**Product:** three-phase smart energy meter for a DIN rail

**Who and why**
- Homes with solar panels and a battery. The battery has to know what the house draws or exports.
- Electricians fit the meter in the existing distribution board. It reports by radio.

**Must fit**
- Rail IEC 60715 TH35: 35 mm wide, lips 1 mm.
- 2.5 modules, 45 mm wide. It shows through a slot 46 mm high, centred on the rail, in a plate that may be steel. Anything above or below the slot stays at least 10 mm behind the face.
- At most 120 mm high, 75 mm deep with terminals covered, and 180 g.
- Top: L1, L2, L3 and N, ferruled, to 2.5 mm². Bottom: six ferruled leads, to 1.5 mm², from our 100 A / 40 mA split-core transformers.

**Use**
- Goes on by hand. A slotted screwdriver frees it with at most 25 N. It stands a straight 100 N pull on the housing.
- Terminal covers stay attached, stay open during wiring, and take 0.8 mm sealing wire that also locks the housing.
- One pairing control and two separate status lights.

**Electrical and safety**
- Up to 3 x 240/415 V, 50/60 Hz; works with any one phase live.
- Class B accuracy, 6 kV impulse, double insulation, IP20.
- Live metal at least 5 mm through air from a fingertip, covers shut.
- −20 to 55 °C, breakers against both sides; own use at most 1.5 W on average.

**Business**
- 50,000 a year. Factory cost at most €25 without transformers.
- We mould plastics and assemble electronics. Final assembly is by hand, without welding or glue. Our mould slides pull straight only.

# The design

**Ten wires across 45 mm**

The wires set the plan. Four mains conductors enter at the top and six transformer leads at the bottom, both across the same 45 mm. Load current stays outside, so the terminals carry milliamps. They still need mains insulation and have to survive an electrician's screwdriver.

Side walls of 1.3 mm leave about 42 mm inside. I set the mains poles at 9.5 mm pitch and the transformer poles at 6.7 mm. The entries are 5.2 and 4.2 mm, wide enough for ferrule collars.

For the clamp I consider a plain tunnel in which the screw presses on the wire. It is cheap, but the turning tip bears on the conductor. I choose a rising cage: the screw tip turns on a fixed brass bar and draws the cage forward, so the wire is squeezed between flat faces. The mains cage opens 3 mm and closes fully. At 0.5 N·m an M3 screw pulls about 0.5 / (0.2 × 0.003) = 830 N, so the cage is sintered steel, zinc plated. The transformer poles use M2 at 0.2 N·m.

Each row sits in a carrier of glass-filled nylon, shut from behind by a lid. The carrier takes the screw's torque and stops the bar when the wire is tugged, and the lid backs the bar against a push, so that little of either reaches the solder.

**Where the electronics go**

I want both rows soldered to one board, so that they go into the housing together. A board standing edge-on to the rail would have plenty of area, but it meets a row of terminals at only one point of its width. A single flat board of 40.8 × 95.8 mm reaches both rows but has only 39 cm². Supply, metering and radio together take about 70 cm².

So I stack three boards:
- The supply board lies lowest, under both rows. It rectifies all three phases onto one bus, so any live phase feeds the meter, and an isolating module makes 5 V.
- The metering board, 41.2 × 36 mm, stands 18 mm above it, away from the switching supply.
- The front board carries radio, lights and switch. Its top is 7.9 mm behind the face, so the antenna sits close to the slot of a steel plate and not deep behind it.

The outside follows from this. A nose 45 mm high stands through the panel slot, with lower shoulders over the terminals. The covers on the shoulders end at 52.3 mm and the face is at 65.5 mm, which leaves 13.2 mm.

**Splitting the box**

Left and right halves would be simple to mould. But the seam would run between the live terminals and down the face, and it would cut the rail latch's channel in two. I split front from back instead. The base has the back and both end walls, with the wire entries. The shell has the front and two side skirts that reach over the base. The board stack drops into the base from the front and the shell closes over it.

Housing screws would need bosses beside the terminals and labour at the bench, and the €25 aim speaks against both. The shell snaps on with eight barbs: four on the base's sides and four of its own at the ends. Both parts are PC-ABS V0, which springs enough for snaps and resists flame. Walls of 1.3 to 1.6 mm keep the mass down. All undercuts face the sides or ends, where straight slides reach them.

The walls have no vents, because openings would shorten the insulation path. With breakers on both flanks, the front and ends offer about 0.009 m². At 10 W/m²K, 1 W warms them by 11 K, to 66 °C in 55 °C air. Whether the electronics stand that isn't shown: the boards run hotter than the walls and the breakers add heat, so component temperatures have to be worked out before release.

**Holding the rail**

Two fixed hooks, each 8 mm wide, reach 1.65 mm behind the upper lip. Below I need something sprung. A leg moulded into the base costs nothing extra. At 25 × 5 × 3 mm it gives about 5 N/mm, so a 9 N clamp holds it bent by 1.8 mm, or 1.3 % strain, for years at 55 °C. It would relax.

I use an acetal slider and a stainless coil spring. The slider's stroke is 2.5 mm. The rail holds it 0.4 mm off its stop, so the spring always clamps. I estimate 8 N at the stop and 12 N at full stroke, hence 8 + 0.4 × 1.6 = 8.6 N on the rail. The nose bites 1.1 mm behind the lip, so release takes 1.5 mm of stroke.

**Covers that stay put and take a seal**

Lift-off covers get lost, so each cover turns on two moulded pivots beside the nose and opens 92°. Its rim then stands about 7 mm from the screw axes. The open top cover rests by its own weight. The bottom one would fall shut, so two sprung bumps on the shell hold it. The same cover fits both ends, which saves a tool.

Shut, a sprung tab in the cover catches on two lugs. A sealing wire goes through a corner of the cover, down a chute in the shell and out through a hasp on the base, so one wire ties all three.

**The face**

A PC-ABS plate snaps into the nose. Its four legs pass through notches in the front board, at ±15 mm on the top edge and ±9 mm on the bottom, so it goes in only one way round. It holds two clear polycarbonate light pipes with a baffle between them, and a loose button cap over a 1.6 N tactile switch. The cap moves 0.15 mm freely and then 0.25 mm with the click.

**Making and assembling**

All plastic parts are injection moulded; at 50,000 a year the tools pay. The contact bars are stamped in a progressive die. Screws, pin headers, socket and switch are bought.

1. Populate and test the boards. Load cages, bars and screws into the carriers, press on the lids, and solder the terminals to the supply board.
2. Join the metering board with the stack header.
3. Push the slider into the base and squeeze in the spring.
4. Seat the stack and press on the shell.
5. Plug in the front board through the nose, then snap in the plate with pipes and button.
6. Clip on the covers ajar, one pivot after the other, because the ears are too stiff to spread together.
7. Test at high voltage and calibrate.

**Check against the brief**

- Rail: slots of 1.3 mm take its 1 mm lips, and the slider grips it at 35 mm: met.
- Width 45 mm, nose 45 mm in the 46 mm slot, shoulders 13.2 mm back: met. The nose sits 0.15 mm off the rail's centre, so the tighter gap in the slot is 0.35 mm.
- Height: met, 104 mm over the latch tab and 106.5 mm with it pulled. Depth: met, 67.5 mm over the button.
- Mass: rated at 144 g, but the pieces add up to about 161 g. That leaves 19 g under the limit of 180 g for the boards' components, which aren't drawn: not shown until they are chosen and added up, then to be weighed.
- Fitting by hand and release under 25 N: 12 N of spring plus friction, to be tested.
- 100 N pull: to be tested. Half goes to the slider, which spans the 15 mm opening of its channel: 50 × 15 / 8 = 94 N·mm on a strip of about 6 × 2.5 mm beside the spring's window, some 15 MPa. Four side barbs alone would carry 25 N each.
- Wire sizes: entries and clamps are sized for them; pull-out to be tested.
- Covers: shut and fully open, the shell backs them on their pivots. In between only the pivots' square halves hold them. That, and the bumps' hold on the bottom cover, is to be tested.
- Sealing: met for covers, shell and base, with about 1.2 mm of passage for 0.8 mm wire; missed for the front plate, which is only snapped in and has no seal through it. The wire passes too far from the plate to hold it, so before release the plate's legs must grip so firmly that it comes out only by breaking. Their barbs catch the nose's edge by only 0.5 mm, and the nose's wall leaves hardly any room for more. How to hook them deeper has to be worked out and tried; the model doesn't have it yet, and its legs only snap in.
- Pairing control and two lights: met. Radio range through a steel plate: to be tested.
- Live metal: 6.1 mm from the end face to the nearest mains bar, and 5.1 mm from the side face to the outer mains cages, with solid plastic between. The outer transformer cages lie only 3.1 mm from the side face, so if the metering circuit ties them to the mains, the air path round their carrier has to be worked out too. But the test finger's tip, of 4 mm radius, dips 1 mm into an empty 5.2 mm wire hole. With bars 0.4 mm longer it would come within 4.9 mm of the metal, so the bars of both rows end 3.7 mm from the screw axes. The tip's centre then lies 9.17 mm out from the end of the mains bar and 1.5 mm behind its edge, which leaves √(9.17² + 1.5²) − 4 = 5.3 mm: met, to be confirmed with the test finger.
- Single-phase running, 3 × 240/415 V at 50 and 60 Hz, class B, 6 kV, double insulation, IP20 and the temperature range: to be tested.
- Own use: about 1 W estimated, to be measured.
- Hand assembly without welding or glue, and straight mould slides: met.
- Cost: not costed, so the €25 isn't shown; parts, tools and bench time have to be priced. The shared cover tool, the snaps in place of screws and the moulded hinges serve it.

A trade-off I accept: lifting the meter off without pulling the tab needs a rail that stands about 2 mm off its plate. Still open: the supply board is drawn without its components, so its mains side is unproven. They have to be placed, and their clearances and creepage checked, ahead of the type test.

design.py (build123d, millimetres) builds the pieces and their assembly, and ends with product, the parts list, where each made piece names the folder of its shop programs. Its other words: bodies: what moves as one, the first standing still; joins: how the copies of a body hold; joints: a tree, each at 0 in the pose drawn; holds_by: the pair that keeps a setting, or hand, or load; stops: copies that meet at the end of a range; couples: gears, screws, belts and cables; followers: pushed along until they touch; springs: their two ends; order: each copy with the way it comes from, and how far; show: about six seconds of the product at work; stands: false if it is held, hung or bolted down; mounted: what a wall, door or bench holds; limbs: a latch, tab or flap that bends as part of its piece; yearly: how many are made in a year; spec: the ratings, loads, sizes and flows of such a product; turn: leaves its place by turning; tools: tool points with their payload. Part 1 of 2:

FILE: design.py
"""Three-phase wireless energy meter for a DIN rail.

Pieces are built lying on the back: x across, y toward the top end, z toward the front.
"""
from collections import namedtuple
from math import radians, tan

from build123d import *


# Housing; sizes in x and y count from the middle
SIDE, END, DEPTH = 22.5, 50, 65.5
NOSE = 22.5  # DIN 43880 panel window
DECK_Z = 42
SEAM_Z = 37.5  # the shell butts on the end walls of the base
WALL, SKIRT, EDGE_R, NOSE_CHAMFER = 1.6, 1.3, 0.3, 1.5
DRAFT, BASE_DRAFT, SHUT_OFF, PLAY = 0.5, 0.7, 3, 0.2
LEAN, BASE_LEAN = tan(radians(DRAFT)), tan(radians(BASE_DRAFT))
INNER_X, INNER_Y, CEILING_Z = SIDE - SKIRT, END - WALL, DECK_Z - WALL
HEEL_Y, HEEL_Z = 44.5, 1.5
SKIRT_EDGE = [(-45.7, SEAM_Z), (-45.1, 4.3), (-43.3, 3.7), (-23.8, 3.7), (-22.9, 4.4), (-22.8, 7.5), (-21.3, 9),
              (19.4, 9), (20.9, 7.5), (21, 4.4), (21.9, 3.7), (43.3, 3.7), (45.1, 4.3), (45.7, SEAM_Z)]
WINDOW_Y, WINDOW_L, WINDOW_Z, WINDOW_H, BASE_BARB = 38.7, 7.2, 8.9, 3.6, 0.8
SLOT_Y, SLOT_Z, SLOT_PITCH, SLOT_L, SLOT_W, SLOT_DEEP = 38.9, 25.8, (2.1, 8.8), 8, 1.5, 0.3
LINE_Y, LINE_Z, LINE_L, LINE_W, LINE_DEEP = 19.3, 50.5, 21, 0.3, 0.15
KEY_X, KEY_W = 8, 1.3
HASP_X, HASP_PLAY, HASP_BAR_Z, CATCH_X, CATCH_W, CATCH_BARB = (12, 21.2), 0.15, 40.4, 15.2, 4, 0.6
POST_X, POST_Y, POST_W, TOOTH_W = 18.9, -1.3, 5, 2

# Rail foot for IEC 60715 TH35
RAIL_W, RAIL_Z, LIP_Z, RAIL_Y, HOOK_Y, RECESS_Y = 35, 5.5, 4.2, 35.3 / 2, 16, -19.4
HOOK_W, GRIP, BITE = 8, 0.4, 1.1  # the rail holds the slider off its stop by GRIP, so that the spring clamps it
SHOULDER_Y = RAIL_Y - RAIL_W + GRIP
SLIDER_X, SLIDER_END, SLIDER_BACK, SLIDER_FRONT, CHEEK = 9.5, -54, 1.7, 9.6, 2.5
STROKE, ARM_ROOT, ARM_TIP, ARM_T, ARM_BARB = 2.5, -27, -39, 1.2, 0.9
GUIDE_X, ROOF_Z, FIN_W = 7.5, 10.1, 1.6
SPRING_D, SPRING_WIRE, SPRING_L, SPRING_Z = 5, 0.6, 14, 7.3
SPRING_TOP = RECESS_Y - CHEEK
SPRING_FOOT = SPRING_TOP - SPRING_L

# Covers
COVER_Z, COVER_T, COVER_CHAMFER, EAR_X, EAR_Y, EAR_R, FACE_Y = 52.3, 1.3, 1.2, 19.9, 22.8, 1.5, 27.1
NOTCH_X, NOTCH_Z, NOTCH_Y, NOTCH_FLOOR_Y = 19.2, 46.1, 41, 44.5
BLOCK_X, BLOCK_Y = EAR_X - PLAY, 26
SEAL_X, SEAL_Y, SEAL = 20, 47.3, 1.4
EYE_X, SEAL_Z = 19.3, SEAM_Z + 0.8
PIVOT_Y, PIVOT_Z, PIVOT_D, PIVOT_IN, PIVOT_SNAP, PIVOT_LEAD, SWING = 24.4, 50.7, 1.6, 1, 0.4, 20, 92
DETENT_X, DETENT_W, DETENT_T, DETENT_Y, DETENT_Z, DETENT_BARB = 6.5, 5, 2.4, 48.4, 43.3, 0.9
TAB_W, TAB_T, TAB_ROOT, SLIT = 24, 1.1, 50.5, 1.1
STAY_T, STAY_Z, STAY_R, STAY_BUMP = 1.1, 48.7, 1.25, 0.95
RIDGE_X, RIDGE_Y, RIDGE_W, RIDGE_Z = BLOCK_X - STAY_T - 1, 30.8, 5, COVER_Z - COVER_T - PLAY
BUTTRESS_Y = PIVOT_Y + PIVOT_Z - DECK_Z + 0.1

# Front
PLATE_T = 2
PLATE_Z, PLATE_X, PLATE_Y = DEPTH - PLATE_T, INNER_X - 0.15, NOSE - 2 * PLAY
LIGHTS, LIGHT_W, LIGHT_H = [(-17.4, 13.4), (-17.4, 8.4)], 2.4, 1.9
BUTTON, BUTTON_W, BUTTON_H, BUTTON_R, BUTTON_OUT = (13, -14), 5.5, 4, 1, 2
FLANGE_T, LASH, SWITCH_H, SWITCH_BODY, CLICK, CRUSH = 1.4, 0.15, 4.3, 3.5, 0.25, 0.1
MOUTH_Y, LEG_W, LEG_T, LEG_BARB, LEG_X = 20.3, 5, 1, 0.6, (15, 9)

# Boards
BOARD_T, SUPPLY_Z, STACK, RISER, SOCKET_H, GRID, PIN = 1.6, 16, 18, 9.5, 8.5, 2.54, 0.64
SUPPLY_TOP = SUPPLY_Z + BOARD_T
METER_Z = SUPPLY_TOP + STACK
FRONT_TOP = PLATE_Z - FLANGE_T - LASH - SWITCH_H
FRONT_Z = FRONT_TOP - BOARD_T
SUPPLY_SIZE, METER_SIZE, METER_Y, FRONT_SIZE = (40.8, 95.8), (41.2, 36), -14.4, (41.8, 40)
STACK_HEADER, STACK_PINS, FRONT_HEADER = (0, -30.5), 12, (-16, -9.5)

# Terminals; in a pole, z counts from the top of the contact bar and y from the screw
Screw = namedtuple("Screw", "d pitch length head head_h slot blade")
M3, M2 = Screw(3, 0.5, 8, 5.6, 1.8, 0.8, 4), Screw(2, 0.4, 6, 4, 1.3, 0.5, 3)  # ISO 1580 and 2380, for 0.5 and 0.2 N m
POLE_Y, POLE_Z, VOLT_PITCH, CT_PITCH = 40, 25.7, 9.5, 6.7
VOLT_X = [(i - 1.5) * VOLT_PITCH for i in range(4)]
CT_X = [(i - 2.5) * CT_PITCH for i in range(6)]
CAGE_L, CAGE_WALL, CAGE_R, GAP, SNUG = 5, 1.5, 0.3, 0.3, 0.05
STRIP, BAR_TIP, BAR_R, TAIL_Y, TAIL_W, TAIL_L, TAIL_LEAD = 0.91, 3.7, 0.8, -3.5, 1.4, 3, 0.2
TAIL_HOLE, PIN_HOLE = 1.9, 1
CARRIER_X, CARRIER_BACK, CARRIER_FACE, THROAT_Y, PEG_W, PEG_L = 20.5, -4.8, 7.9, 4.2, 1.3, 2
LID_T, STUD_D, STUD_TIGHT, STUD_L, STUD_Z = 1.2, 1.5, 0.04, 2.5, 9.5
LID_Y = POLE_Y + CARRIER_BACK - LID_T
CARRIER_FOOT, CARRIER_TOP = SUPPLY_TOP - POLE_Z, SEAM_Z - PLAY - POLE_Z
ACCESS = 2.2  # entries are so much wider than the screw, for the collars of DIN 46228-4 ferrules of 2.5 and 1.5 mm2

ENDS = [Rot(0, 0, 0), Rot(0, 0, 180)]
ROWS = list(zip(ENDS, (VOLT_X, CT_X), (M3, M2)))
CUT = Mode.SUBTRACT


def both(half, middle=0):
    return middle - half, middle + half


def turned(plane, end):
    return Plane(end * plane.location)


def block(x, y, z, draft=DRAFT, mode=Mode.ADD, plane=Plane.XY):
    """A block over the ranges x and y at z[0], which narrows toward z[1]."""
    with BuildPart(mode=Mode.PRIVATE) as tapered:
        with BuildSketch():
            Rectangle(x[1] - x[0], y[1] - y[0])
        extrude(amount=abs(z[1] - z[0]), taper=draft)
    foot = Pos(sum(x) / 2, sum(y) / 2, z[0]) * Rot(0 if z[1] > z[0] else 180, 0, 0)
    add(plane * foot * tapered.part, mode=mode)


def prism(plane, points, span, mode=Mode.ADD):
    """A polygon on a plane, extruded over a span of its normal."""
    with BuildSketch(plane.offset(span[0])) as section:
        Polygon(*points, align=None)
    return extrude(section.sketch, span[1] - span[0], dir=plane.z_dir, mode=mode)


def side_edges(part):
    faces = part.faces().sort_by(Axis.X)
    return faces[0].outer_wire().edges() + faces[-1].outer_wire().edges()


def board_posts():
    """Two posts carry the metering board, and their teeth set it under the front board's plug."""
    with BuildPart() as posts:
        block((POST_X, SIDE), both(POST_W / 2, POST_Y), (RAIL_Z, METER_Z))
        block((POST_X + 0.6, SIDE - 0.6), both(TOOTH_W / 2, POST_Y), (METER_Z, METER_Z + BOARD_T), 10)
        mirror(about=Plane.YZ)
    return posts.part


def base_room():
    """The inside of the base, round the rail recess and the slider's tunnel."""
    with BuildPart() as room:
        ledge_y = INNER_Y - (SEAM_Z - SUPPLY_Z) * BASE_LEAN
        block(both(INNER_X - PLAY - 1.5), both(ledge_y), (SUPPLY_Z, WALL), BASE_DRAFT)
        block(both(SIDE), (RECESS_Y - WALL, RAIL_Y + WALL), (0, RAIL_Z + WALL), mode=CUT)
        block(both(SLIDER_X + 2), (-END, RECESS_Y + WALL), (0, ROOF_Z + WALL), mode=CUT)
        block(both(SLIDER_X + 3.3), (ARM_TIP - STROKE - WALL, ARM_TIP + 4 + WALL), (0, ROOF_Z + WALL), mode=CUT)
        for end in ENDS:
            prism(turned(Plane.YZ, end), [(HEEL_Y, WALL), (END, WALL), (END, WALL + HEEL_Z)], both(SIDE), CUT)
            for x in both(15):  # ribs under the terminals
                block(both(0.65, x), (POLE_Y + 1, END), (0, SUPPLY_Z), mode=CUT, plane=end)
        block(both(INNER_X - PLAY), both(INNER_Y), (SEAM_Z, SUPPLY_Z), BASE_DRAFT)
        block(both(KEY_W / 2, KEY_X), (INNER_Y - 2, END), (0, SUPPLY_TOP - PLAY), mode=CUT)  # key for the supply board
        add(board_posts(), mode=CUT)
    return room.part


def slider_guide():
    with BuildPart() as guide:
        more = 0.15 + (END + RECESS_Y) * LEAN
        block(both(SLIDER_X + more), (SLIDER_BACK - more, SLIDER_FRONT + more), (END, -RECESS_Y), plane=Plane.XZ)
    return guide.part


def slider_mouth():
    with BuildPart() as mouth:
        block(both(GUIDE_X), (-END - 1, RECESS_Y + PLAY), (0, ROOF_Z))
    return mouth.part


def skirt_recess():
    with BuildPart() as recess:
        with BuildSketch(Plane.YZ.offset(SIDE)):
            Polygon(*SKIRT_EDGE, align=None)
            offset(amount=PLAY, kind=Kind.INTERSECTION)
        extrude(amount=-SKIRT - PLAY)
    return recess.part


def hasps():
    """They rise from an end wall of the base to the cover; the shell catches in them, and the sealing wire goes round their bars."""
    with BuildPart() as pair:
        block(HASP_X, (INNER_Y, END), (SEAM_Z, DECK_Z - HASP_PLAY))
        block(both(CATCH_W / 2, CATCH_X), (INNER_Y, END), (SEAL_Z, HASP_BAR_Z), 0, CUT)
        prism(Plane.YZ, [(INNER_Y, SEAL_Z), (INNER_Y + 0.5, SEAL_Z), (END, SEAM_Z), (END, HASP_BAR_Z), (INNER_Y, HASP_BAR_Z)],
              both((SEAL + PLAY) / 2, EYE_X), CUT)
        mirror(about=Plane.YZ)
    return pair.part


def make_base():
    heel = END - (SEAM_Z - HEEL_Z) * BASE_LEAN
    with BuildPart() as base:
        prism(Plane.YZ, [(-END, SEAM_Z), (-heel, HEEL_Z), (-HEEL_Y, 0), (RECESS_Y - 0.1, 0), (RECESS_Y, RAIL_Z),
                         (RAIL_Y, RAIL_Z), (RAIL_Y, LIP_Z), (HOOK_Y, LIP_Z - 0.4), (HOOK_Y, 2.3), (19.6, 0),
                         (HEEL_Y, 0), (heel, HEEL_Z), (END, SEAM_Z)], both(SIDE))
        fillet([e for e in side_edges(base) if abs(e.center().Y) > heel], EDGE_R)
        block(both(SIDE - HOOK_W), (0, RAIL_Y + 0.1), (0, RAIL_Z), mode=CUT)  # leaves a hook at each side
        add(base_room(), mode=CUT)
        # Sides, set back for the shell's skirts and open above the board
        add([skirt_recess(), skirt_recess().mirror(Plane.YZ)], mode=CUT)
        with BuildSketch(Plane.YZ):
            Polygon(*SKIRT_EDGE, align=None)
            offset(amount=PLAY, kind=Kind.INTERSECTION)
            Rectangle(2 * END, 2 * SUPPLY_Z, mode=CUT)
        extrude(amount=SIDE, both=True, mode=CUT)
        add(board_posts() & Box(2 * INNER_X - 1, END, 2 * DEPTH, mode=Mode.PRIVATE))
        x, z = INNER_X - PLAY, WINDOW_Z + PLAY
        for end, poles, screw in ROWS:
            add(end * hasps())
            for y in both(WINDOW_Y):
                prism(turned(Plane.XZ, end), [(x, z), (x + BASE_BARB, z), (x + BASE_BARB, z + 0.5), (x, z + 3.2)], both(WINDOW_L / 2 - 0.3, y))
            with BuildSketch(turned(Plane.XZ, end).offset(-END)):  # wire entries
                with Locations([(at, POLE_Z + entry_z(screw)) for at in poles]):
                    Circle((screw.d + ACCESS) / 2)
            extrude(amount=2 * WALL, mode=CUT)
        # Slider channel with its lips, stop pockets and spring seat
        add([slider_guide(), slider_mouth()], mode=CUT)
        block(both(SLIDER_X + 0.6), (-END, -HEEL_Y), (0, SLIDER_BACK), 0, CUT)
        block(both(SLIDER_X + 1.7), (ARM_TIP - STROKE - 0.05, ARM_TIP + 4), (0, SLIDER_FRONT + PLAY), mode=CUT)
        block(both(FIN_W / 2), (SPRING_FOOT - 6, SPRING_FOOT), (ROOF_Z, LIP_Z + 0.3))
    return base.part


def shell_room():
    """The inside of the shell, up to the front board."""
    with BuildPart() as room:
        block(both(INNER_X), both(END + 1), (0, FRONT_Z))
        nose_y = NOSE - 1.5
        for end, poles, _ in ROWS:
            prism(turned(Plane.YZ, end), [(END + 2, SEAM_Z), (INNER_Y, SEAM_Z), (INNER_Y - 0.05, CEILING_Z), (nose_y, CEILING_Z),
                                   (nose_y - 0.15, FRONT_Z), (END + 2, FRONT_Z)], both(SIDE), CUT)
            block(both(BLOCK_X - PIVOT_IN - 1.4), (0, BLOCK_Y - WALL), (CEILING_Z, COVER_Z - WALL), plane=end)  # cores the hinge block
            block(both(RIDGE_X - SKIRT), both(RIDGE_W / 2 - SKIRT, RIDGE_Y), (CEILING_Z, RIDGE_Z - SKIRT), plane=end)  # cores the ridge
            block((INNER_X - 2, SIDE), both(17), (FRONT_Z, FRONT_Z - 1.2), 0, CUT, end)  # shelf for the front board
            for x in both(SEAL_X):  # walls round the sealing wire's passage
                block(both(1.9, x), both(1.9, SEAL_Y), (DECK_Z, SEAM_Z), mode=CUT, plane=end)
            for x in (VOLT_PITCH, SIDE), (-SIDE, -VOLT_PITCH):  # walls behind the hasps
                block(x, (INNER_Y - WALL, END), (DECK_Z, SEAM_Z), mode=CUT, plane=end)
            for left, right in zip(poles, poles[1:]):  # barriers, which also hold the carrier down
                block(both(0.65, (left + right) / 2), (LID_Y, END), (CEILING_Z, SEAM_Z), mode=CUT, plane=end)
            y, z = LID_Y - PLAY, SEAM_Z - 3
            for x in both(CARRIER_X - 2):  # ramped ribs brace its lid
                block(both(0.65, x), (y - 2.7, y), (CEILING_Z, z), mode=CUT, plane=end)
                prism(turned(Plane.YZ, end), [(y - 1, z), (y, z), (y, z + 1.5)], both(1, x))
    return room.part


def hasp_seats():
    """Notches in the shell's end wall, each with a barb, and with a chute that leads the sealing wire out through the hasp."""
    floor, tip, top = INNER_Y - HASP_PLAY, INNER_Y + CATCH_BARB, HASP_BAR_Z - PLAY
    with BuildPart() as seats:
        for x, z, size in (SEAL_X, DECK_Z, (SEAL + 1, 4.4)), (EYE_X, SEAL_Z + PLAY, (SEAL, PLAY)):
            with BuildSketch(Plane.XY.offset(z)), Locations((x, floor)):
                Rectangle(*size)
        loft()
        block((HASP_X[0] - HASP_PLAY, HASP_X[1] + HASP_PLAY), (floor, END + 1), (SEAM_Z, DECK_Z), 0)
        prism(Plane.YZ, [(floor, SEAL_Z + PLAY), (tip, top - 0.4), (tip, top), (floor, top)], both(CATCH_W / 2 - GAP, CATCH_X), CUT)
        mirror(about=Plane.YZ)
    return seats.part


def make_shell():
    brow = NOSE - (DEPTH - NOSE_CHAMFER - DECK_Z) * LEAN
    front = [(END, SEAM_Z), (END, DECK_Z), (NOSE, DECK_Z), (brow, DEPTH - NOSE_CHAMFER), (brow - NOSE_CHAMFER, DEPTH)]
    with BuildPart() as shell:
        with BuildSketch(Plane.YZ) as side:
            Polygon(*SKIRT_EDGE, *front, *[(-y, z) for y, z in front[::-1]], align=None)
            fillet([v for v in side.vertices() if (abs(v.X), v.Y) == (NOSE, DECK_Z)], EAR_R)
        extrude(amount=SIDE, both=True)
        fillet([e for e in side_edges(shell) if e.center().Z > DECK_Z - 0.1], EDGE_R)
        for end in ENDS:
            with BuildPart() as hinge:
                block(both(BLOCK_X + 0.1), (0, BLOCK_Y + 0.1), (DECK_Z, COVER_Z), plane=end)
                fillet(hinge.edges().filter_by(Axis.X).group_by(Axis.Z)[-1], 0.5)
            block(both(RIDGE_X), both(RIDGE_W / 2, RIDGE_Y), (DECK_Z, RIDGE_Z), plane=end)  # backs the cover's face and the stays
            with BuildPart():  # buttresses behind the open cover's ears keep its pivots in
                for x, y in (RIDGE_X, RIDGE_Y), (INNER_X - 0.25, BUTTRESS_Y):
                    block((RIDGE_X - SKIRT, x), (y, BUTTRESS_Y + 2), (DECK_Z, RIDGE_Z), plane=end)
                mirror(about=Plane.YZ)
        add(shell_room(), mode=CUT)
        block(both(INNER_X), both(NOSE), (DEPTH, PLATE_Z), 0, CUT)
        block(both(INNER_X), both(MOUTH_Y), (PLATE_Z, FRONT_Z), mode=CUT)
        for end, poles, screw in ROWS:
            flank = turned(Plane.YZ, end).offset(SIDE)
            with BuildSketch(flank):
                with Locations([(y, WINDOW_Z + WINDOW_H / 2) for y in both(WINDOW_Y)]):
                    Rectangle(WINDOW_L, WINDOW_H)
            extrude(amount=-2, mode=CUT)
            with BuildSketch(flank):
                with Locations([(y, SLOT_Z) for y in both(SLOT_Y)]), GridLocations(*SLOT_PITCH, 2, 2):
                    SlotOverall(SLOT_L, SLOT_W, rotation=90)
            extrude(amount=-SLOT_DEEP, mode=CUT)
            with BuildSketch(flank):
                with Locations([(y, LINE_Z) for y in both(LINE_Y)]):
                    Rectangle(LINE_W, LINE_L)
            extrude(amount=-LINE_DEEP, mode=CUT)
            with BuildSketch(flank):  # pivot holes
                with Locations([(y, PIVOT_Z) for y in both(PIVOT_Y)]):
                    Circle((PIVOT_D + PLAY) / 2)
            extrude(amount=BLOCK_X - SIDE - PIVOT_IN - 0.4, mode=CUT)
            lip, ramp = BLOCK_X - PIVOT_IN + PIVOT_SNAP, BLOCK_Y - 0.5  # ramped grooves lead the pivots in
            groove = prism(turned(Plane.XY, end), [(EAR_X, PIVOT_Y), (lip, PIVOT_Y), (lip, ramp), (lip - PIVOT_SNAP, ramp + 0.7), (EAR_X, ramp + 0.7)],
                           both((PIVOT_D + PLAY) / 2, PIVOT_Z), CUT)
            mirror(groove, Plane.YZ, CUT)
            with BuildSketch(turned(Plane.XY, end).offset(DECK_Z)):  # screwdriver holes
                with Locations([(x, POLE_Y) for x in poles]):
                    Circle(screw.blade / 2 + 0.5)
            extrude(amount=-WALL, mode=CUT)
            add(end * hasp_seats(), mode=CUT)
            y, z = DETENT_Y + DETENT_BARB, DETENT_Z + DETENT_BARB
            for x in both(DETENT_X):  # lugs over which the cover's tab springs
                block(both(DETENT_W / 2, x), (DETENT_Y - DETENT_T, DETENT_Y), (DECK_Z, z + 0.8), plane=end)
                prism(turned(Plane.YZ, end), [(y - 1, z - 1), (y, z), (y, z + 0.3), (y - 1, z + 0.8)], both(DETENT_W / 2 - 0.5, x))
        with BuildPart() as stays:  # two sprung bumps catch under the ears of the open bottom cover
            block((BLOCK_X - STAY_T, BLOCK_X), (1 - BUTTRESS_Y, RIDGE_W / 2 - RIDGE_Y), (DECK_Z, RIDGE_Z))
            block(both(0.4, RIDGE_X), both(0.65, -RIDGE_Y), (DECK_Z, RIDGE_Z))  # stop behind the arm
            with BuildSketch(Plane.YZ.offset(BLOCK_X - 0.1)):
                with Locations((-RIDGE_Y, STAY_Z)):
                    Circle(STAY_R)
            extrude(amount=STAY_BUMP, taper=45)
            fillet(stays.faces().sort_by(Axis.X)[-1].edges(), 0.5)
            mirror(about=Plane.YZ)
    return shell.part


def cover_profile(inset=0):
    lean = (COVER_Z - DECK_Z) * LEAN
    with BuildSketch(Plane.YZ) as profile:
        Polygon((EAR_Y, DECK_Z), (END + 1, DECK_Z), (END + 1, NOTCH_Z - inset), (NOTCH_FLOOR_Y - 0.6 * inset, NOTCH_Z - inset),
                (NOTCH_Y - 0.6 * inset, COVER_Z - inset), (EAR_Y + lean, COVER_Z - inset), align=None)
        fillet(profile.vertices().sort_by(Axis.X)[:4], EAR_R)
    return profile.sketch


def cover_form(inset=0, start=NOSE):
    """The cover as a solid or, inset by its wall, the room under it."""
    with BuildPart() as middle:
        block(both(NOTCH_X - inset), (NOTCH_Y - 4, END - inset), (DECK_Z, COVER_Z - inset))
        chamfer(middle.edges().group_by(Axis.Z)[-1].sort_by(Axis.Y)[-1], COVER_CHAMFER - 0.6 * inset)
        fillet([e for e in middle.edges() if abs(e.center().X) > 1 and e.center().Z > DETENT_Z], 0.5)
    with BuildPart() as form:
        extrude(cover_profile(inset), SIDE, both=True)
        block(both(SIDE - inset), (start, END - inset), (DECK_Z, DEPTH), mode=Mode.INTERSECT)
        if not inset:
            fillet(side_edges(form), EDGE_R)
        add(middle.part)
    return form.part


def cover_room():
    """The hollow of the cover and the gap between its ears, up to the pivots."""
    flare = (PIVOT_Z - DECK_Z) * tan(radians(SHUT_OFF))
    with BuildPart() as room:
        add(cover_form(COVER_T, FACE_Y - 0.5))
        block(both(EAR_X + flare), (NOSE - 3, FACE_Y + flare), (DECK_Z, PIVOT_Z), SHUT_OFF)
        prism(Plane.YZ, [(PIVOT_Y, DECK_Z), (FACE_Y + 1, DECK_Z), (FACE_Y + 1, DECK_Z + 1)], both(INNER_X))  # clears the buttresses
    return room.part


def make_cover():
    with BuildPart() as cover:
        add(cover_form())
        add(cover_room(), mode=CUT)
        block(both(EAR_X), (NOSE, FACE_Y), (PIVOT_Z, DEPTH), 0, CUT)
        skin = Pos(0, 0, 1) * cover_profile() - Pos(0, 0, -LINE_W) * cover_profile()
        for x in both(INNER_X):  # grooves in line with the front plate's seams
            extrude(Pos(x) * skin, LINE_W / 2, both=True, mode=CUT)
        for x in both(SEAL_X):
            block(both(SEAL / 2, x), both(SEAL / 2, SEAL_Y), (DECK_Z, COVER_Z), 0, CUT)
        for x in both(DETENT_X):  # detent windows
            block(both(DETENT_W / 2, x), (DETENT_Y, END), (DETENT_Z + 0.3, DETENT_Z + 2), 0, CUT)
        for x in both((TAB_W + SLIT) / 2):  # slits leave them in a thin sprung tab
            block(both(SLIT / 2, x), (DETENT_Y, END + 1), (DECK_Z, TAB_ROOT), mode=CUT)
        y = END - COVER_T + TAB_T
        prism(Plane.YZ, [(y, DECK_Z), (y, TAB_ROOT - PLAY), (END, TAB_ROOT + PLAY), (END, DECK_Z)], both((TAB_W + SLIT) / 2), CUT)
        # A lip behind the shell's ridge keeps the shut cover on its pivots
        block(both(RIDGE_X / 2), (FACE_Y, FACE_Y + 1), (COVER_Z - COVER_T, RIDGE_Z - 0.8))
        with BuildPart():  # pivots, bevelled on the half that goes in first
            with BuildSketch(Plane.YZ.offset(BLOCK_X - PIVOT_IN)):
                with Locations((PIVOT_Y, PIVOT_Z)):
                    Circle(PIVOT_D / 2)
            extrude(amount=PIVOT_IN + 0.7)
            split(bisect_by=Plane(Pos(BLOCK_X - PIVOT_IN, PIVOT_Y) * Rot(0, 0, PIVOT_LEAD) * Plane.YZ.location))
            mirror(about=Plane.YZ)
    return cover.part


def make_front_plate():
    with BuildPart() as plate:
        block(both(PLATE_X), both(PLATE_Y), (PLATE_Z, DEPTH), 0)
        chamfer(plate.edges().filter_by(Axis.X).group_by(Axis.Z)[-1], NOSE_CHAMFER - PLAY)
        with BuildSketch(Plane.XY.offset(PLATE_Z)):
            with Locations(LIGHTS):
                RectangleRounded(LIGHT_W, LIGHT_H, 0.5)
            with Locations(BUTTON):
                RectangleRounded(BUTTON_W + 2 * PLAY, BUTTON_H + 2 * PLAY, BUTTON_R + PLAY)
        extrude(amount=PLATE_T, mode=CUT)
        (x, upper), (_, lower) = LIGHTS
        block((-PLATE_X + 1, x + 2), both(0.5, (upper + lower) / 2), (PLATE_Z, FRONT_TOP + GAP))  # baffle between the lights
        y, z = MOUTH_Y - PLAY, FRONT_Z - PLAY
        for end, leg_x in zip(ENDS, LEG_X):
            block((PLATE_X - 1.3, PLATE_X - PLAY), both(17), (PLATE_Z, FRONT_TOP + PLAY), plane=end)  # keeps the board down
            for x in both(leg_x):  # snap legs
                prism(turned(Plane.YZ, end), [(y, PLATE_Z), (y, z), (y + LEG_BARB, z), (y + LEG_BARB, z - 0.5), (y, z - 2),
                                       (y - LEG_T + 0.1, z - 2), (y - LEG_T, PLATE_Z)], both(LEG_W / 2, x))
                for edge in both(LEG_W / 2 + 0.5, x):  # draft on the leg's edges
                    block(both(0.6, edge), both(2, y), (z - 2, PLATE_Z), mode=CUT, plane=end)
    return plate.part


def make_button():
    with BuildPart() as button:
        with BuildSketch():
            RectangleRounded(BUTTON_W, BUTTON_H, BUTTON_R)
        extrude(amount=PLATE_T + BUTTON_OUT, taper=1)
        fillet(button.edges().group_by(Axis.Z)[-1], EDGE_R)
        with BuildSketch():  # flange
            RectangleRounded(BUTTON_W + 3.5, BUTTON_H + 3.5, BUTTON_R)
        extrude(amount=-FLANGE_T)
        with BuildSketch(Plane.XY.offset(-FLANGE_T)):  # cored from behind
            RectangleRounded(2.8, 1.4, 0.5)
        extrude(amount=4.2, taper=1, mode=CUT)
    return button.part


def make_light_pipe():
    foot = FRONT_TOP + GAP - PLATE_Z
    with BuildPart() as pipe:
        with BuildSketch():
            RectangleRounded(LIGHT_W - CRUSH, LIGHT_H - CRUSH, 0.5)
        extrude(amount=PLATE_T - 0.1)
        chamfer(pipe.edges().group_by(Axis.Z)[-1], 0.2)
        for plane, size in ((Plane.XZ, LIGHT_W), (Plane.YZ, LIGHT_H)):  # crush ribs
            tip = (size + CRUSH) / 2
            prism(plane, [(-tip, 0), (tip, 0), (tip, 1), (tip - PLAY, 1.6), (PLAY - tip, 1.6), (-tip, 1)], both(GAP))
        block(both(2), both(1.7), (0, -1.2), 0)  # shoulder
        # The stem straddles the LED, and the board stops it if it is pushed in
        block(both(2), both(LIGHT_H / 2), (-1.2, foot))
        block(both(0.9), both(2), (foot, foot + 1.1), 0, CUT)
    return pipe.part


def make_slider():
    ribs, inner, pocket = (LIP_Z, SLIDER_FRONT), SLIDER_X - CHEEK, SPRING_D / 2 + PLAY
    with BuildPart() as slider:
        prism(Plane.YZ, [(SLIDER_END, SLIDER_BACK), (RECESS_Y - 1, SLIDER_BACK), (-RAIL_Y, SLIDER_BACK + 0.5),
                         (SHOULDER_Y + BITE, LIP_Z - 0.3), (SHOULDER_Y + BITE, LIP_Z), (SLIDER_END, LIP_Z)], (0, SLIDER_X))
        with BuildPart() as tab:
            block((inner, SLIDER_X), (SLIDER_END, ARM_TIP - ARM_T), ribs)
            chamfer(tab.faces().sort_by(Axis.Y)[0].edges().sort_by(Axis.X)[0], 0.5)
        # Cheek, spring seat, shoulder under the rail, spring guide and spring bed
        block((inner, SLIDER_X), (ARM_ROOT, RECESS_Y), ribs)
        block((FIN_W / 2 + 0.3, SLIDER_X), (SPRING_TOP, RECESS_Y), ribs)
        block((FIN_W / 2 + 0.3, SLIDER_X), (SPRING_TOP, SHOULDER_Y), (LIP_Z, RAIL_Z - PLAY))
        block((pocket, pocket + 1.5), (SPRING_FOOT - 1, RECESS_Y), ribs)
        block((FIN_W / 2 + 0.3, pocket + 1), (SPRING_FOOT - 1, SPRING_TOP + 1), (LIP_Z, LIP_Z + 0.8))
        # Barbed arm that ends the stroke
        block((inner, SLIDER_X - ARM_T), (ARM_TIP, ARM_ROOT), (0, LIP_Z), 0, CUT)
        block((inner, SLIDER_X), (ARM_TIP - ARM_T, ARM_TIP), (0, LIP_Z), 0, CUT)
        block((SLIDER_X - ARM_T, SLIDER_X), (ARM_TIP, RECESS_Y), ribs)
        with BuildSketch(Plane.XY.offset(LIP_Z)) as barb:
            Polygon((SLIDER_X - 0.3, ARM_TIP), (SLIDER_X + ARM_BARB, ARM_TIP), (SLIDER_X + ARM_BARB, ARM_TIP + 0.6),
                    (SLIDER_X - 0.3, ARM_TIP + 4), align=None)
        extrude(amount=SLIDER_FRONT - LIP_Z, taper=DRAFT)
        extrude(barb.sketch, SLIDER_BACK - LIP_Z)
        block((0, pocket), (SPRING_TOP - 10.5, SPRING_TOP - 1.5), (0, RAIL_Z), 0, CUT)  # the squeezed spring goes in here
        block((0, 3), (SLIDER_END + 2.4, -END), (0, LIP_Z), 0, CUT)  # screwdriver slot
        mirror(about=Plane.YZ)
    return slider.part


def make_spring():
    with BuildPart() as spring:
        with BuildSketch():
            Circle(SPRING_D / 2)
            Circle(SPRING_D / 2 - SPRING_WIRE, mode=CUT)
        extrude(amount=SPRING_L)
    return spring.part


def carrier_block():
    with BuildPart() as body:
        block(both(CARRIER_X), (CARRIER_FOOT, CARRIER_TOP), (-CARRIER_BACK, -CARRIER_FACE), plane=Plane.XZ)
        split(bisect_by=Plane(Pos(0, CARRIER_BACK, CARRIER_TOP) * Rot(-SHUT_OFF, 0, 0)), keep=Keep.BOTTOM)
    return body.part


def entry_z(screw):
    """The middle of the wire's opening, which is as high as the screw is thick."""
    return -STRIP - screw.d / 2


def cage_size(screw):
    """Width, foot and top of the open cage, whose thread is 1.1 diameters long; its floor shuts the entry as it rises."""
    return screw.d + GAP + 2 * CAGE_WALL, -STRIP - 2 * screw.d, GAP + 1.1 * screw.d


def studs(poles):
    """The lid's studs go into the two outer partitions."""
    return Locations([(x, STUD_Z) for x in both(sum(poles[-2:]) / 2)])


def carrier(poles, screw):
    back, floor, throat, cone, face = -CARRIER_BACK, -CAGE_L / 2 - PLAY, -THROAT_Y, -THROAT_Y - 1.7, -CARRIER_FACE
    (cage_w, foot, top), seat, mouth = cage_size(screw), screw.length - PLAY, (screw.d + ACCESS) / 2
    with BuildPart() as pocket:
        for width, z, depth in [(cage_w + 2 * PLAY, (foot - 0.04, top + screw.d + GAP), floor),  # cage
                                (screw.d + 2 * PLAY, (0, screw.length), floor),  # shank
                                (screw.head + 2 * PLAY, (seat, screw.length + screw.head_h + GAP), -screw.head / 2 - PLAY),  # head
                                (screw.d + 2 * PLAY, (CARRIER_FOOT - 1, 0), -TAIL_Y - STRIP / 2 - SNUG),  # leg of the bar
                                (screw.blade + 2 * PLAY, (screw.length, CARRIER_TOP + 1), -screw.head / 2 - PLAY)]:  # screwdriver
            block(both(width / 2), z, (back, depth), plane=Plane.XZ)
        block(both((screw.d + GAP) / 2), (-STRIP, PLAY), (floor, -BAR_TIP - 2 * SNUG), 0, plane=Plane.XZ)  # the bar's tip rests here
        for start, size, end, taper in [(face, mouth, cone, 1), (cone, mouth - 0.1, throat, 30), (cone, screw.d / 2, floor, 0)]:  # funnel
            with BuildSketch(Plane.XZ.offset(start)), Locations((0, entry_z(screw))):
                RegularPolygon(size, 8, major_radius=False, rotation=22.5)
            extrude(amount=end - start, taper=taper)
    with BuildPart() as body:
        add(carrier_block())
        for z in [(1.2, CARRIER_TOP - 1.7), (CARRIER_FOOT + 1.1, entry_z(screw) - mouth - 1)]:  # coring
            block(both(CARRIER_X - 1.3), z, (face, throat), mode=CUT, plane=Plane.XZ)
        for left, right in zip(poles, poles[1:]):
            if right - left > 2 * mouth + 4:  # air gap between the phases' funnels
                block((left + mouth + 1.2, right - mouth - 1.2), (CARRIER_FOOT + 1.5, 2), (face, throat), mode=CUT, plane=Plane.XZ)
        with Locations([(x, 0) for x in poles]):
            add(pocket.part, mode=CUT)
        for x in both(CARRIER_X - PEG_W / 2):  # pegs key it to the board
            block(both(PEG_W / 2, x), both(BOARD_T - PLAY, CARRIER_FOOT), (back, back - PEG_L), plane=Plane.XZ)
        with BuildSketch(Plane.XZ.offset(back)), studs(poles):  # the flats grip the lid's studs, and the corners take what they crush
            RegularPolygon((STUD_D - STUD_TIGHT) / 2, 6, major_radius=False, rotation=30)
        extrude(amount=-STUD_L - 0.5, mode=CUT)
    return body.part


def lid(poles, screw):
    """Shuts the carrier's pockets from behind, guides cages and heads, and locks the bars."""
    back, (cage_w, foot, top) = -CARRIER_BACK, cage_size(screw)
    flank, leg = cage_w / 2, STRIP / 2 - TAIL_Y + SNUG
    with BuildPart() as plate:
        block(both(CARRIER_X), (CARRIER_FOOT, CARRIER_TOP), (back, back + LID_T), 0, plane=Plane.XZ)
        for x in both(CARRIER_X - PEG_W / 2):  # its pegs share the board's notches with the carrier's
            block(both(PEG_W / 2, x), both(BOARD_T - PLAY, CARRIER_FOOT), (back, back + LID_T), 0, plane=Plane.XZ)
        for pole in poles:
            for x in both(flank - LID_T / 2, pole):  # rails behind the cage
                block(both(LID_T / 2, x), (foot + PLAY, top + screw.d), (back, CAGE_L / 2 + PLAY), plane=Plane.XZ)
            for half, z, reach in [(LID_T / 2, (screw.length, screw.length + screw.head_h), screw.head / 2 + PLAY),  # behind the head
                                   (flank - PLAY, (foot + 2 * PLAY, -STRIP), leg), (screw.d / 2, (CARRIER_FOOT, -STRIP), leg)]:  # behind the leg
                block(both(half, pole), z, (back, reach), plane=Plane.XZ)
        with BuildPart() as pair:
            with BuildSketch(Plane.XZ.offset(back)), studs(poles):
                Circle(STUD_D / 2)
            extrude(amount=-STUD_L)
            chamfer(pair.edges().group_by(Axis.Y)[-1], GAP)
    return plate.part


def make_voltage_lid():
    return lid(VOLT_X, M3)


def make_ct_lid():
    return lid(CT_X, M2)


def make_voltage_carrier():
    return carrier(VOLT_X, M3)


def make_ct_carrier():
    return carrier(CT_X, M2)


def cage_section(screw):
    width, foot, top = cage_size(screw)
    with BuildSketch(Plane.XZ) as section:
        with Locations((0, top)):
            RectangleRounded(width, top - foot, CAGE_R, align=(Align.CENTER, Align.MAX))
        with Locations((0, GAP)):
            RectangleRounded(screw.d + GAP, GAP + STRIP + screw.d, CAGE_R, align=(Align.CENTER, Align.MAX), mode=CUT)
    return section.sketch.face()


def cage(screw):
    with BuildPart() as yoke:
        extrude(cage_section(screw), CAGE_L / 2, both=True)
        with BuildSketch():  # thread
            Circle(screw.d / 2)
        extrude(amount=screw.length, mode=CUT)
    return yoke.part


def make_voltage_cage():
    return cage(M3)


def make_ct_cage():
    return cage(M2)


BAR_LINE = [(BAR_TIP, -STRIP / 2), (TAIL_Y, -STRIP / 2), (TAIL_Y, CARRIER_FOOT)]


def contact_bar(screw):
    with BuildPart() as bar:
        with BuildSketch(Plane.YZ):
            with BuildLine():
                FilletPolyline(*BAR_LINE, radius=BAR_R + STRIP / 2)
            trace(line_width=STRIP)
        extrude(amount=screw.d / 2, both=True)
        block(both(TAIL_W / 2), both(STRIP / 2, TAIL_Y), (CARRIER_FOOT, CARRIER_FOOT - TAIL_L), 0)
        chamfer(bar.edges().filter_by(Axis.Y).group_by(Axis.Z)[0], TAIL_LEAD)
    return bar.part


def make_voltage_bar():
    return contact_bar(M3)


def make_ct_bar():
    return contact_bar(M2)


def pins(count):
    """A row on the 2.54 grid."""
    return GridLocations(GRID, 0, count, 1)


FRONT_ROW = Location(FRONT_HEADER, 90)


def make_supply_board():
    with BuildPart() as board:
        with BuildSketch():
            RectangleRounded(*SUPPLY_SIZE, 1)
            with Locations((KEY_X, SUPPLY_SIZE[1] / 2)):
                RectangleRounded(KEY_W + 1, 4.4, 0.6, mode=CUT)
            with Locations([(x, y) for x in both(SUPPLY_SIZE[0] / 2) for y in both(LID_Y + (LID_T + PEG_L) / 2)]):
                RectangleRounded(2 * (PEG_W + GAP), LID_T + PEG_L + PLAY, 0.6, mode=CUT)
            with Locations([(x, POST_Y) for x in both(SIDE)]):
                RectangleRounded(2 * (SIDE - POST_X + PLAY), POST_W + 2 * PLAY, 0.6, mode=CUT)
            with Locations([end * Pos(x, POLE_Y + TAIL_Y) for end, poles, _ in ROWS for x in poles]):
                Circle(TAIL_HOLE / 2, mode=CUT)
            with Locations(STACK_HEADER), pins(STACK_PINS):
                Circle(PIN_HOLE / 2, mode=CUT)
        extrude(amount=BOARD_T)
    return board.part


def make_metering_board():
    with BuildPart() as board:
        with BuildSketch() as outline:
            with Locations((0, METER_Y)):
                Rectangle(*METER_SIZE)
            chamfer(outline.vertices().group_by(Axis.Y)[0], 5)  # clears the shell's ribs
            with Locations([(x, POST_Y) for x in both(SIDE)]):
                RectangleRounded(2 * (SIDE - POST_X), TOOTH_W + GAP, 0.6, mode=CUT)
            with Locations(STACK_HEADER), pins(STACK_PINS):
                Circle(PIN_HOLE / 2, mode=CUT)
            with Locations(FRONT_ROW), pins(8):
                Circle(PIN_HOLE / 2, mode=CUT)
        extrude(amount=BOARD_T)
    return board.part


def make_front_board():
    with BuildPart() as board:
        with BuildSketch():
            RectangleRounded(*FRONT_SIZE, 1)
            with Locations([end * Pos(x, FRONT_SIZE[1] / 2) for end, leg_x in zip(ENDS, LEG_X) for x in both(leg_x)]):
                RectangleRounded(LEG_W + 1.5, 3.2, 0.6, mode=CUT)
            with Locations(FRONT_ROW), pins(8):
                Circle(PIN_HOLE / 2, mode=CUT)
        extrude(amount=BOARD_T)
    return board.part


def header(count, span, spacers):
    with BuildPart() as row:
        for z in spacers:
            block(both(count * GRID / 2), both(GRID / 2), z, 0)
        with BuildSketch(Plane.XY.offset(span[0])), pins(count):
            Rectangle(PIN, PIN)
        extrude(amount=span[1] - span[0])
    return row.part


def make_stack_header():
    return header(STACK_PINS, (-3, STACK + 3), [(0, 2.5), (STACK - 2.5, STACK)])


def make_front_header():
    return header(8, (-RISER - 6, 3), [(-2.5, 0), (-RISER, 2.5 - RISER)])


def make_socket():
    with BuildPart() as socket:
        add(header(8, (-3, 0), [(0, SOCKET_H)]))
        with BuildSketch(Plane.XY.offset(SOCKET_H)), pins(8):  # sprung contacts
            Rectangle(PIN, PIN)
        extrude(amount=-6.5, mode=CUT)
    return socket.part


def make_switch():
    with BuildPart() as switch:
        block(both(3), both(3), (0, SWITCH_BODY), 0)
        for y in both(2.25):
            block(both(4.5), both(0.35, y), (0, 0.3), 0)
        with Locations((0, 0, SWITCH_BODY)):
            Hole(1.8, 1 + CLICK)
    return switch.part


def make_plunger():
    with BuildPart() as plunger:
        with BuildSketch(Plane.XY.offset(SWITCH_H)):
            Circle(1.75)
        extrude(amount=SWITCH_BODY - 1 - SWITCH_H)
    return plunger.part


def terminal_screw(screw):
    with BuildPart() as pan:
        Cylinder(screw.head / 2, screw.head_h, align=(Align.CENTER, Align.CENTER, Align.MIN))
        fillet(pan.edges().sort_by(Axis.Z)[-1], 0.3 * screw.d)
        Cylinder(screw.d / 2, screw.length, align=(Align.CENTER, Align.CENTER, Align.MAX))
        block(both(screw.head), both(screw.slot / 2), both(screw.slot, screw.head_h), 0, CUT)
    return pan.part


def make_voltage_screw():
    return terminal_screw(M3)


def make_ct_screw():
    return terminal_screw(M2)

UPRIGHT = Pos(0, 0, -SLIDER_END) * Rot(90, 0, 0)
VOLT_ROW, CT_ROW = [UPRIGHT * end * Pos(0, POLE_Y, POLE_Z) for end in ENDS]
VOLT_POLES, CT_POLES = [VOLT_ROW * Pos(x) for x in VOLT_X], [CT_ROW * Pos(x) for x in CT_X]

if __name__ == "__main__":
    cover, pipe = make_cover(), make_light_pipe()
    voltage_cage, voltage_bar, voltage_screw = make_voltage_cage(), make_voltage_bar(), make_voltage_screw()
    ct_cage, ct_bar, ct_screw = make_ct_cage(), make_ct_bar(), make_ct_screw()
    assembly = Compound(children=[
        UPRIGHT * make_base(),  # Base-1
        UPRIGHT * make_shell(),  # Shell-1
        UPRIGHT * make_front_plate(),  # Front plate-1
        *[UPRIGHT * end * cover for end in ENDS],  # Terminal cover
        UPRIGHT * Pos(*BUTTON, PLATE_Z) * make_button(),  # Button-1
        *[UPRIGHT * Pos(*light, PLATE_Z) * pipe for light in LIGHTS],  # Light pipe
        UPRIGHT * make_slider(),  # Rail slider-1
        UPRIGHT * Pos(0, SPRING_TOP, SPRING_Z) * Rot(90, 0, 0) * make_spring(),  # Slider spring-1
        VOLT_ROW * make_voltage_carrier(),  # Voltage carrier-1
        VOLT_ROW * make_voltage_lid(),  # Voltage carrier lid-1
        *[pole * voltage_cage for pole in VOLT_POLES],  # Voltage cage
        *[pole * voltage_bar for pole in VOLT_POLES],  # Voltage contact bar
        *[pole * Pos(0, 0, M3.length) * voltage_screw for pole in VOLT_POLES],  # Voltage terminal screw
        CT_ROW * make_ct_carrier(),  # CT carrier-1
        CT_ROW * make_ct_lid(),  # CT carrier lid-1
        *[pole * ct_cage for pole in CT_POLES],  # CT cage
        *[pole * ct_bar for pole in CT_POLES],  # CT contact bar
        *[pole * Pos(0, 0, M2.length) * ct_screw for pole in CT_POLES],  # CT terminal screw
        UPRIGHT * Pos(0, 0, SUPPLY_Z) * make_supply_board(),  # Supply board-1
        UPRIGHT * Pos(0, 0, METER_Z) * make_metering_board(),  # Metering board-1
        UPRIGHT * Pos(0, 0, FRONT_Z) * make_front_board(),  # Front board-1
        UPRIGHT * Pos(*STACK_HEADER, SUPPLY_TOP) * make_stack_header(),  # Stack header-1
        UPRIGHT * FRONT_ROW * Pos(0, 0, METER_Z + BOARD_T) * make_socket(),  # Board socket-1
        UPRIGHT * FRONT_ROW * Pos(0, 0, FRONT_Z) * make_front_header(),  # Front header-1
        UPRIGHT * Pos(*BUTTON, FRONT_TOP) * make_switch(),  # Tactile switch-1
        UPRIGHT * Pos(*BUTTON, FRONT_TOP) * make_plunger(),  # Switch plunger-1
    ])


def point(x, y, z):
    return list((UPRIGHT * Pos(x, y, z)).position)


FRONT, BACK, UP, DOWN = [0, -1, 0], [0, 1, 0], [0, 0, 1], [0, 0, -1]
TERMINALS = {(row, n): pole for row, poles in (("Voltage", VOLT_POLES), ("CT", CT_POLES)) for n, pole in enumerate(poles, 1)}
SCREWS = {"Voltage": M3, "CT": M2}
COVERS = [("top", 1, "Terminal cover-1"), ("bottom", -1, "Terminal cover-2")]
# Each cover is held shut by its detent; open, the top one lies on the nose and the bottom one on both stays
HOLDERS = {"top": ["top detent", "Shell-1"], "bottom": ["left stay", "Terminal cover-2"]}
SIDES = [("left", -1), ("right", 1)]
HOUSING = {"material": "PC-ABS V0", "finish": "#7c7d7f plastic"}
SWITCH = "tactile switch 6 x 6 x 4.3 SMD, 1.6 N, 12 V 50 mA"


def terminal_block(row, count, inward):
    """Each cage takes its bar and screw, and goes into the carrier from behind; the lid shuts them in."""
    steps = [{"put": [f"{row} carrier-1"]}]
    for n in range(1, count + 1):
        steps += [{"group": f"{row} pole {n}", "steps": [{"put": [f"{row} cage-{n}"]},
                                                         {"put": [f"{row} contact bar-{n}"], "from": inward, "travel": 10},
                                                         {"put": [f"{row} terminal screw-{n}"], "from": FRONT, "travel": 8}]},
                  {"put": [f"@{row} pole {n}"], "from": inward, "travel": 14}]
    return {"group": f"{row} terminals", "steps": [*steps, {"put": [f"{row} carrier lid-1"], "from": inward, "travel": 6}]}


product = {
    "name": "DIN rail three-phase smart energy meter",
    "yearly": 50000,
    "pieces": {
        "Base": {"folder": "base", **HOUSING},
        "Shell": {"folder": "shell", **HOUSING},
        "Front plate": {"folder": "front_plate", **HOUSING},
        "Terminal cover": {"folder": "cover", **HOUSING},
        "Button": {"folder": "button", "material": "PC-ABS V0", "finish": "#434446 plastic"},
        "Light pipe": {"folder": "light_pipe", "material": "PC", "finish": "clear"},
        "Rail slider": {"folder": "slider", "material": "acetal (POM)", "finish": "#68696b plastic"},
        "Slider spring": {"folder": "spring", "material": "stainless steel 304", "finish": "stainless steel"},
        "Voltage carrier": {"folder": "voltage_carrier", "material": "PA6-GF30 V0", "finish": "dark grey plastic"},
        "CT carrier": {"folder": "ct_carrier", "material": "PA6-GF30 V0", "finish": "dark grey plastic"},
        "Voltage carrier lid": {"folder": "voltage_lid", "material": "PA6-GF30 V0", "finish": "dark grey plastic"},
        "CT carrier lid": {"folder": "ct_lid", "material": "PA6-GF30 V0", "finish": "dark grey plastic"},
        "Voltage cage": {"folder": "voltage_cage", "material": "sintered steel", "finish": "zinc steel"},
        "CT cage": {"folder": "ct_cage", "material": "sintered steel", "finish": "zinc steel"},
        "Voltage contact bar": {"folder": "voltage_bar", "material": "brass C260", "finish": "tin"},
        "CT contact bar": {"folder": "ct_bar", "material": "brass C260", "finish": "tin"},
        "Supply board": {"folder": "supply_board", "material": "FR4", "finish": "green"},
        "Metering board": {"folder": "metering_board", "material": "FR4", "finish": "green"},
        "Front board": {"folder": "front_board", "material": "FR4", "finish": "green"},
        **{f"{row} terminal screw": {"bought": f"slotted pan head screw ISO 1580 M{s.d} x {s.length}, 8.8", "material": "bolt steel 23MnB4", "finish": "zinc steel",
                                     "threads": [{"male": True, "d": s.d, "pitch": s.pitch, "from": [0, 0, 0], "to": [0, 0, -s.length]}]}
           for row, s in SCREWS.items()},
        "Stack header": {"bought": "board stacking pin header 1 x 12, 2.54 pitch, 18 high, 3 A", "material": "brass", "finish": "black plastic", "grams": 1.6},
        "Front header": {"bought": "raised pin header 1 x 8, 2.54 pitch, 9.5 high, 3 A", "material": "brass", "finish": "black plastic", "grams": 0.9},
        "Board socket": {"bought": "female header 1 x 8, 2.54 pitch, 8.5 high, 3 A", "material": "brass", "finish": "black plastic", "grams": 0.7},
        "Tactile switch": {"bought": SWITCH, "finish": "black plastic", "grams": 0.25},
        "Switch plunger": {"bought": SWITCH, "finish": "black plastic", "grams": 0.05},
    },
    "bodies": {
        "frame": ["Base-1"],
        "slider": ["Rail slider-1"],
        "button": ["Button-1"],
        "plunger": ["Switch plunger-1"],
        **{f"{end} cover": [copy] for end, _, copy in COVERS},
        **{f"{row} screw {n}": [f"{row} terminal screw-{n}"] for row, n in TERMINALS},
        **{f"{row} cage {n}": [f"{row} cage-{n}"] for row, n in TERMINALS},
    },
    "joins": [
        ["Shell-1", "Base-1", "snap"],
        ["Front plate-1", "Shell-1", "snap"],
        *[[copy, "Shell-1", "snap"] for _, _, copy in COVERS],  # only the pivots snap in, and stay free to turn
        *[[f"Light pipe-{n}", "Front plate-1", "press"] for n in (1, 2)],
        *[[f"{row} contact bar-{n}", "Supply board-1", "solder"] for row, n in TERMINALS],
        *[[f"{row} carrier lid-1", f"{row} carrier-1", "press"] for row in SCREWS],
        *[["Stack header-1", board, "solder"] for board in ("Supply board-1", "Metering board-1")],
        ["Board socket-1", "Metering board-1", "solder"],
        ["Front header-1", "Front board-1", "solder"],
        ["Tactile switch-1", "Front board-1", "solder"],
    ],
    "joints": [
        {"name": "latch", "type": "slide", "on": "frame", "moves": "slider", "at": point(0, SPRING_TOP, SPRING_Z), "axis": DOWN, "range": [0, STROKE]},
        # The switch returns the cap by its click; over the lash the cap floats
        {"name": "press", "type": "slide", "on": "frame", "moves": "button", "at": point(*BUTTON, DEPTH), "axis": BACK, "range": [0, LASH + CLICK]},
        {"name": "click", "type": "slide", "on": "frame", "moves": "plunger", "at": point(*BUTTON, FRONT_TOP + SWITCH_BODY), "axis": BACK, "range": [0, CLICK]},
        *[{"name": f"{end} cover", "type": "hinge", "on": "frame", "moves": f"{end} cover", "at": point(0, s * PIVOT_Y, PIVOT_Z),
           "axis": [s, 0, 0], "range": [0, SWING], "holds_by": HOLDERS[end]} for end, s, _ in COVERS],
        # Thread friction holds each screw; undone, it rises 0.3 until its head bears on the carrier
        *[{"name": f"{row} screw {n}", "type": "hinge", "on": "frame", "moves": f"{row} screw {n}", "at": list(pole.position), "axis": BACK,
           "range": [0, 360 * SCREWS[row].d / SCREWS[row].pitch]} for (row, n), pole in TERMINALS.items()],
        *[{"name": f"{row} cage {n}", "type": "slide", "on": "frame", "moves": f"{row} cage {n}", "at": list(pole.position), "axis": FRONT,
           "range": [0, SCREWS[row].d]} for (row, n), pole in TERMINALS.items()],
    ],
    "limbs": [
        *[{"name": f"{side} barb", "of": "Rail slider-1", "at": point(s * (SLIDER_X - ARM_T / 2), ARM_ROOT, RAIL_Z), "axis": [0, s, 0], "range": [0, 4],
           "box": [[s * SLIDER_X - 2, ARM_TIP - 0.5, 0], [s * SLIDER_X + 2, ARM_ROOT - 0.1, ROOF_Z]]} for side, s in SIDES],
        *[{"name": f"{end} detent", "of": copy, "at": point(0, s * (END - COVER_T / 2), TAB_ROOT), "axis": [s, 0, 0], "range": [0, 4.5],
           "box": [[-(TAB_W + SLIT) / 2, DETENT_Y, DECK_Z - 1], [(TAB_W + SLIT) / 2, END + 1, TAB_ROOT - 0.1]]} for end, s, copy in COVERS],
        *[{"name": f"{side} stay", "of": "Shell-1", "at": point(s * (BLOCK_X - STAY_T / 2), -RIDGE_Y, DECK_Z), "axis": [0, 0, -s], "range": [0, 3.5],
           "box": [[s * BLOCK_X - 1.4, 0.5 - BUTTRESS_Y, DECK_Z + 0.1], [s * BLOCK_X + 1.4, 3 - RIDGE_Y, COVER_Z]]} for side, s in SIDES],
    ],
    "followers": [
        {"joint": "click", "between": ["Switch plunger-1", "Button-1"], "toward": -1},
        *[{"joint": f"{end} detent", "between": [f"{end} detent", "Shell-1"], "toward": -1} for end, _, _ in COVERS],
        *[{"joint": f"{side} stay", "between": [f"{side} stay", "Terminal cover-2"], "toward": -1} for side, _ in SIDES],
    ],
    "couples": [{"follows": f"{row} cage {n}", "drive": f"{row} screw {n}", "ratio": SCREWS[row].pitch / 360,
                 "between": [f"{row} cage-{n}", f"{row} terminal screw-{n}"]} for row, n in TERMINALS],
    "stops": [
        {"joint": "latch", "at": 0, "between": ["Rail slider-1", "Base-1"]},
        {"joint": "latch", "at": STROKE, "between": ["left barb", "Base-1"]},  # both barbs meet the base
        {"joint": "press", "at": 0, "between": ["Button-1", "Front plate-1"]},
        {"joint": "press", "at": LASH + CLICK, "between": ["Button-1", "Switch plunger-1"]},
        {"joint": "click", "at": CLICK, "between": ["Switch plunger-1", "Tactile switch-1"]},
        *[{"joint": f"{end} cover", "at": at, "between": [copy, "Shell-1"]} for end, _, copy in COVERS for at in (0, SWING)],
        *[{"joint": f"{row} cage {n}", "at": 0, "between": [f"{row} cage-{n}", f"{row} carrier-1"]} for row, n in TERMINALS],
        *[{"joint": f"{row} cage {n}", "at": SCREWS[row].d, "between": [f"{row} cage-{n}", f"{row} contact bar-{n}"]} for row, n in TERMINALS],
    ],
    "springs": [{"copy": "Slider spring-1", "from": ["frame", point(0, SPRING_FOOT, SPRING_Z)], "to": ["slider", point(0, SPRING_TOP, SPRING_Z)]}],
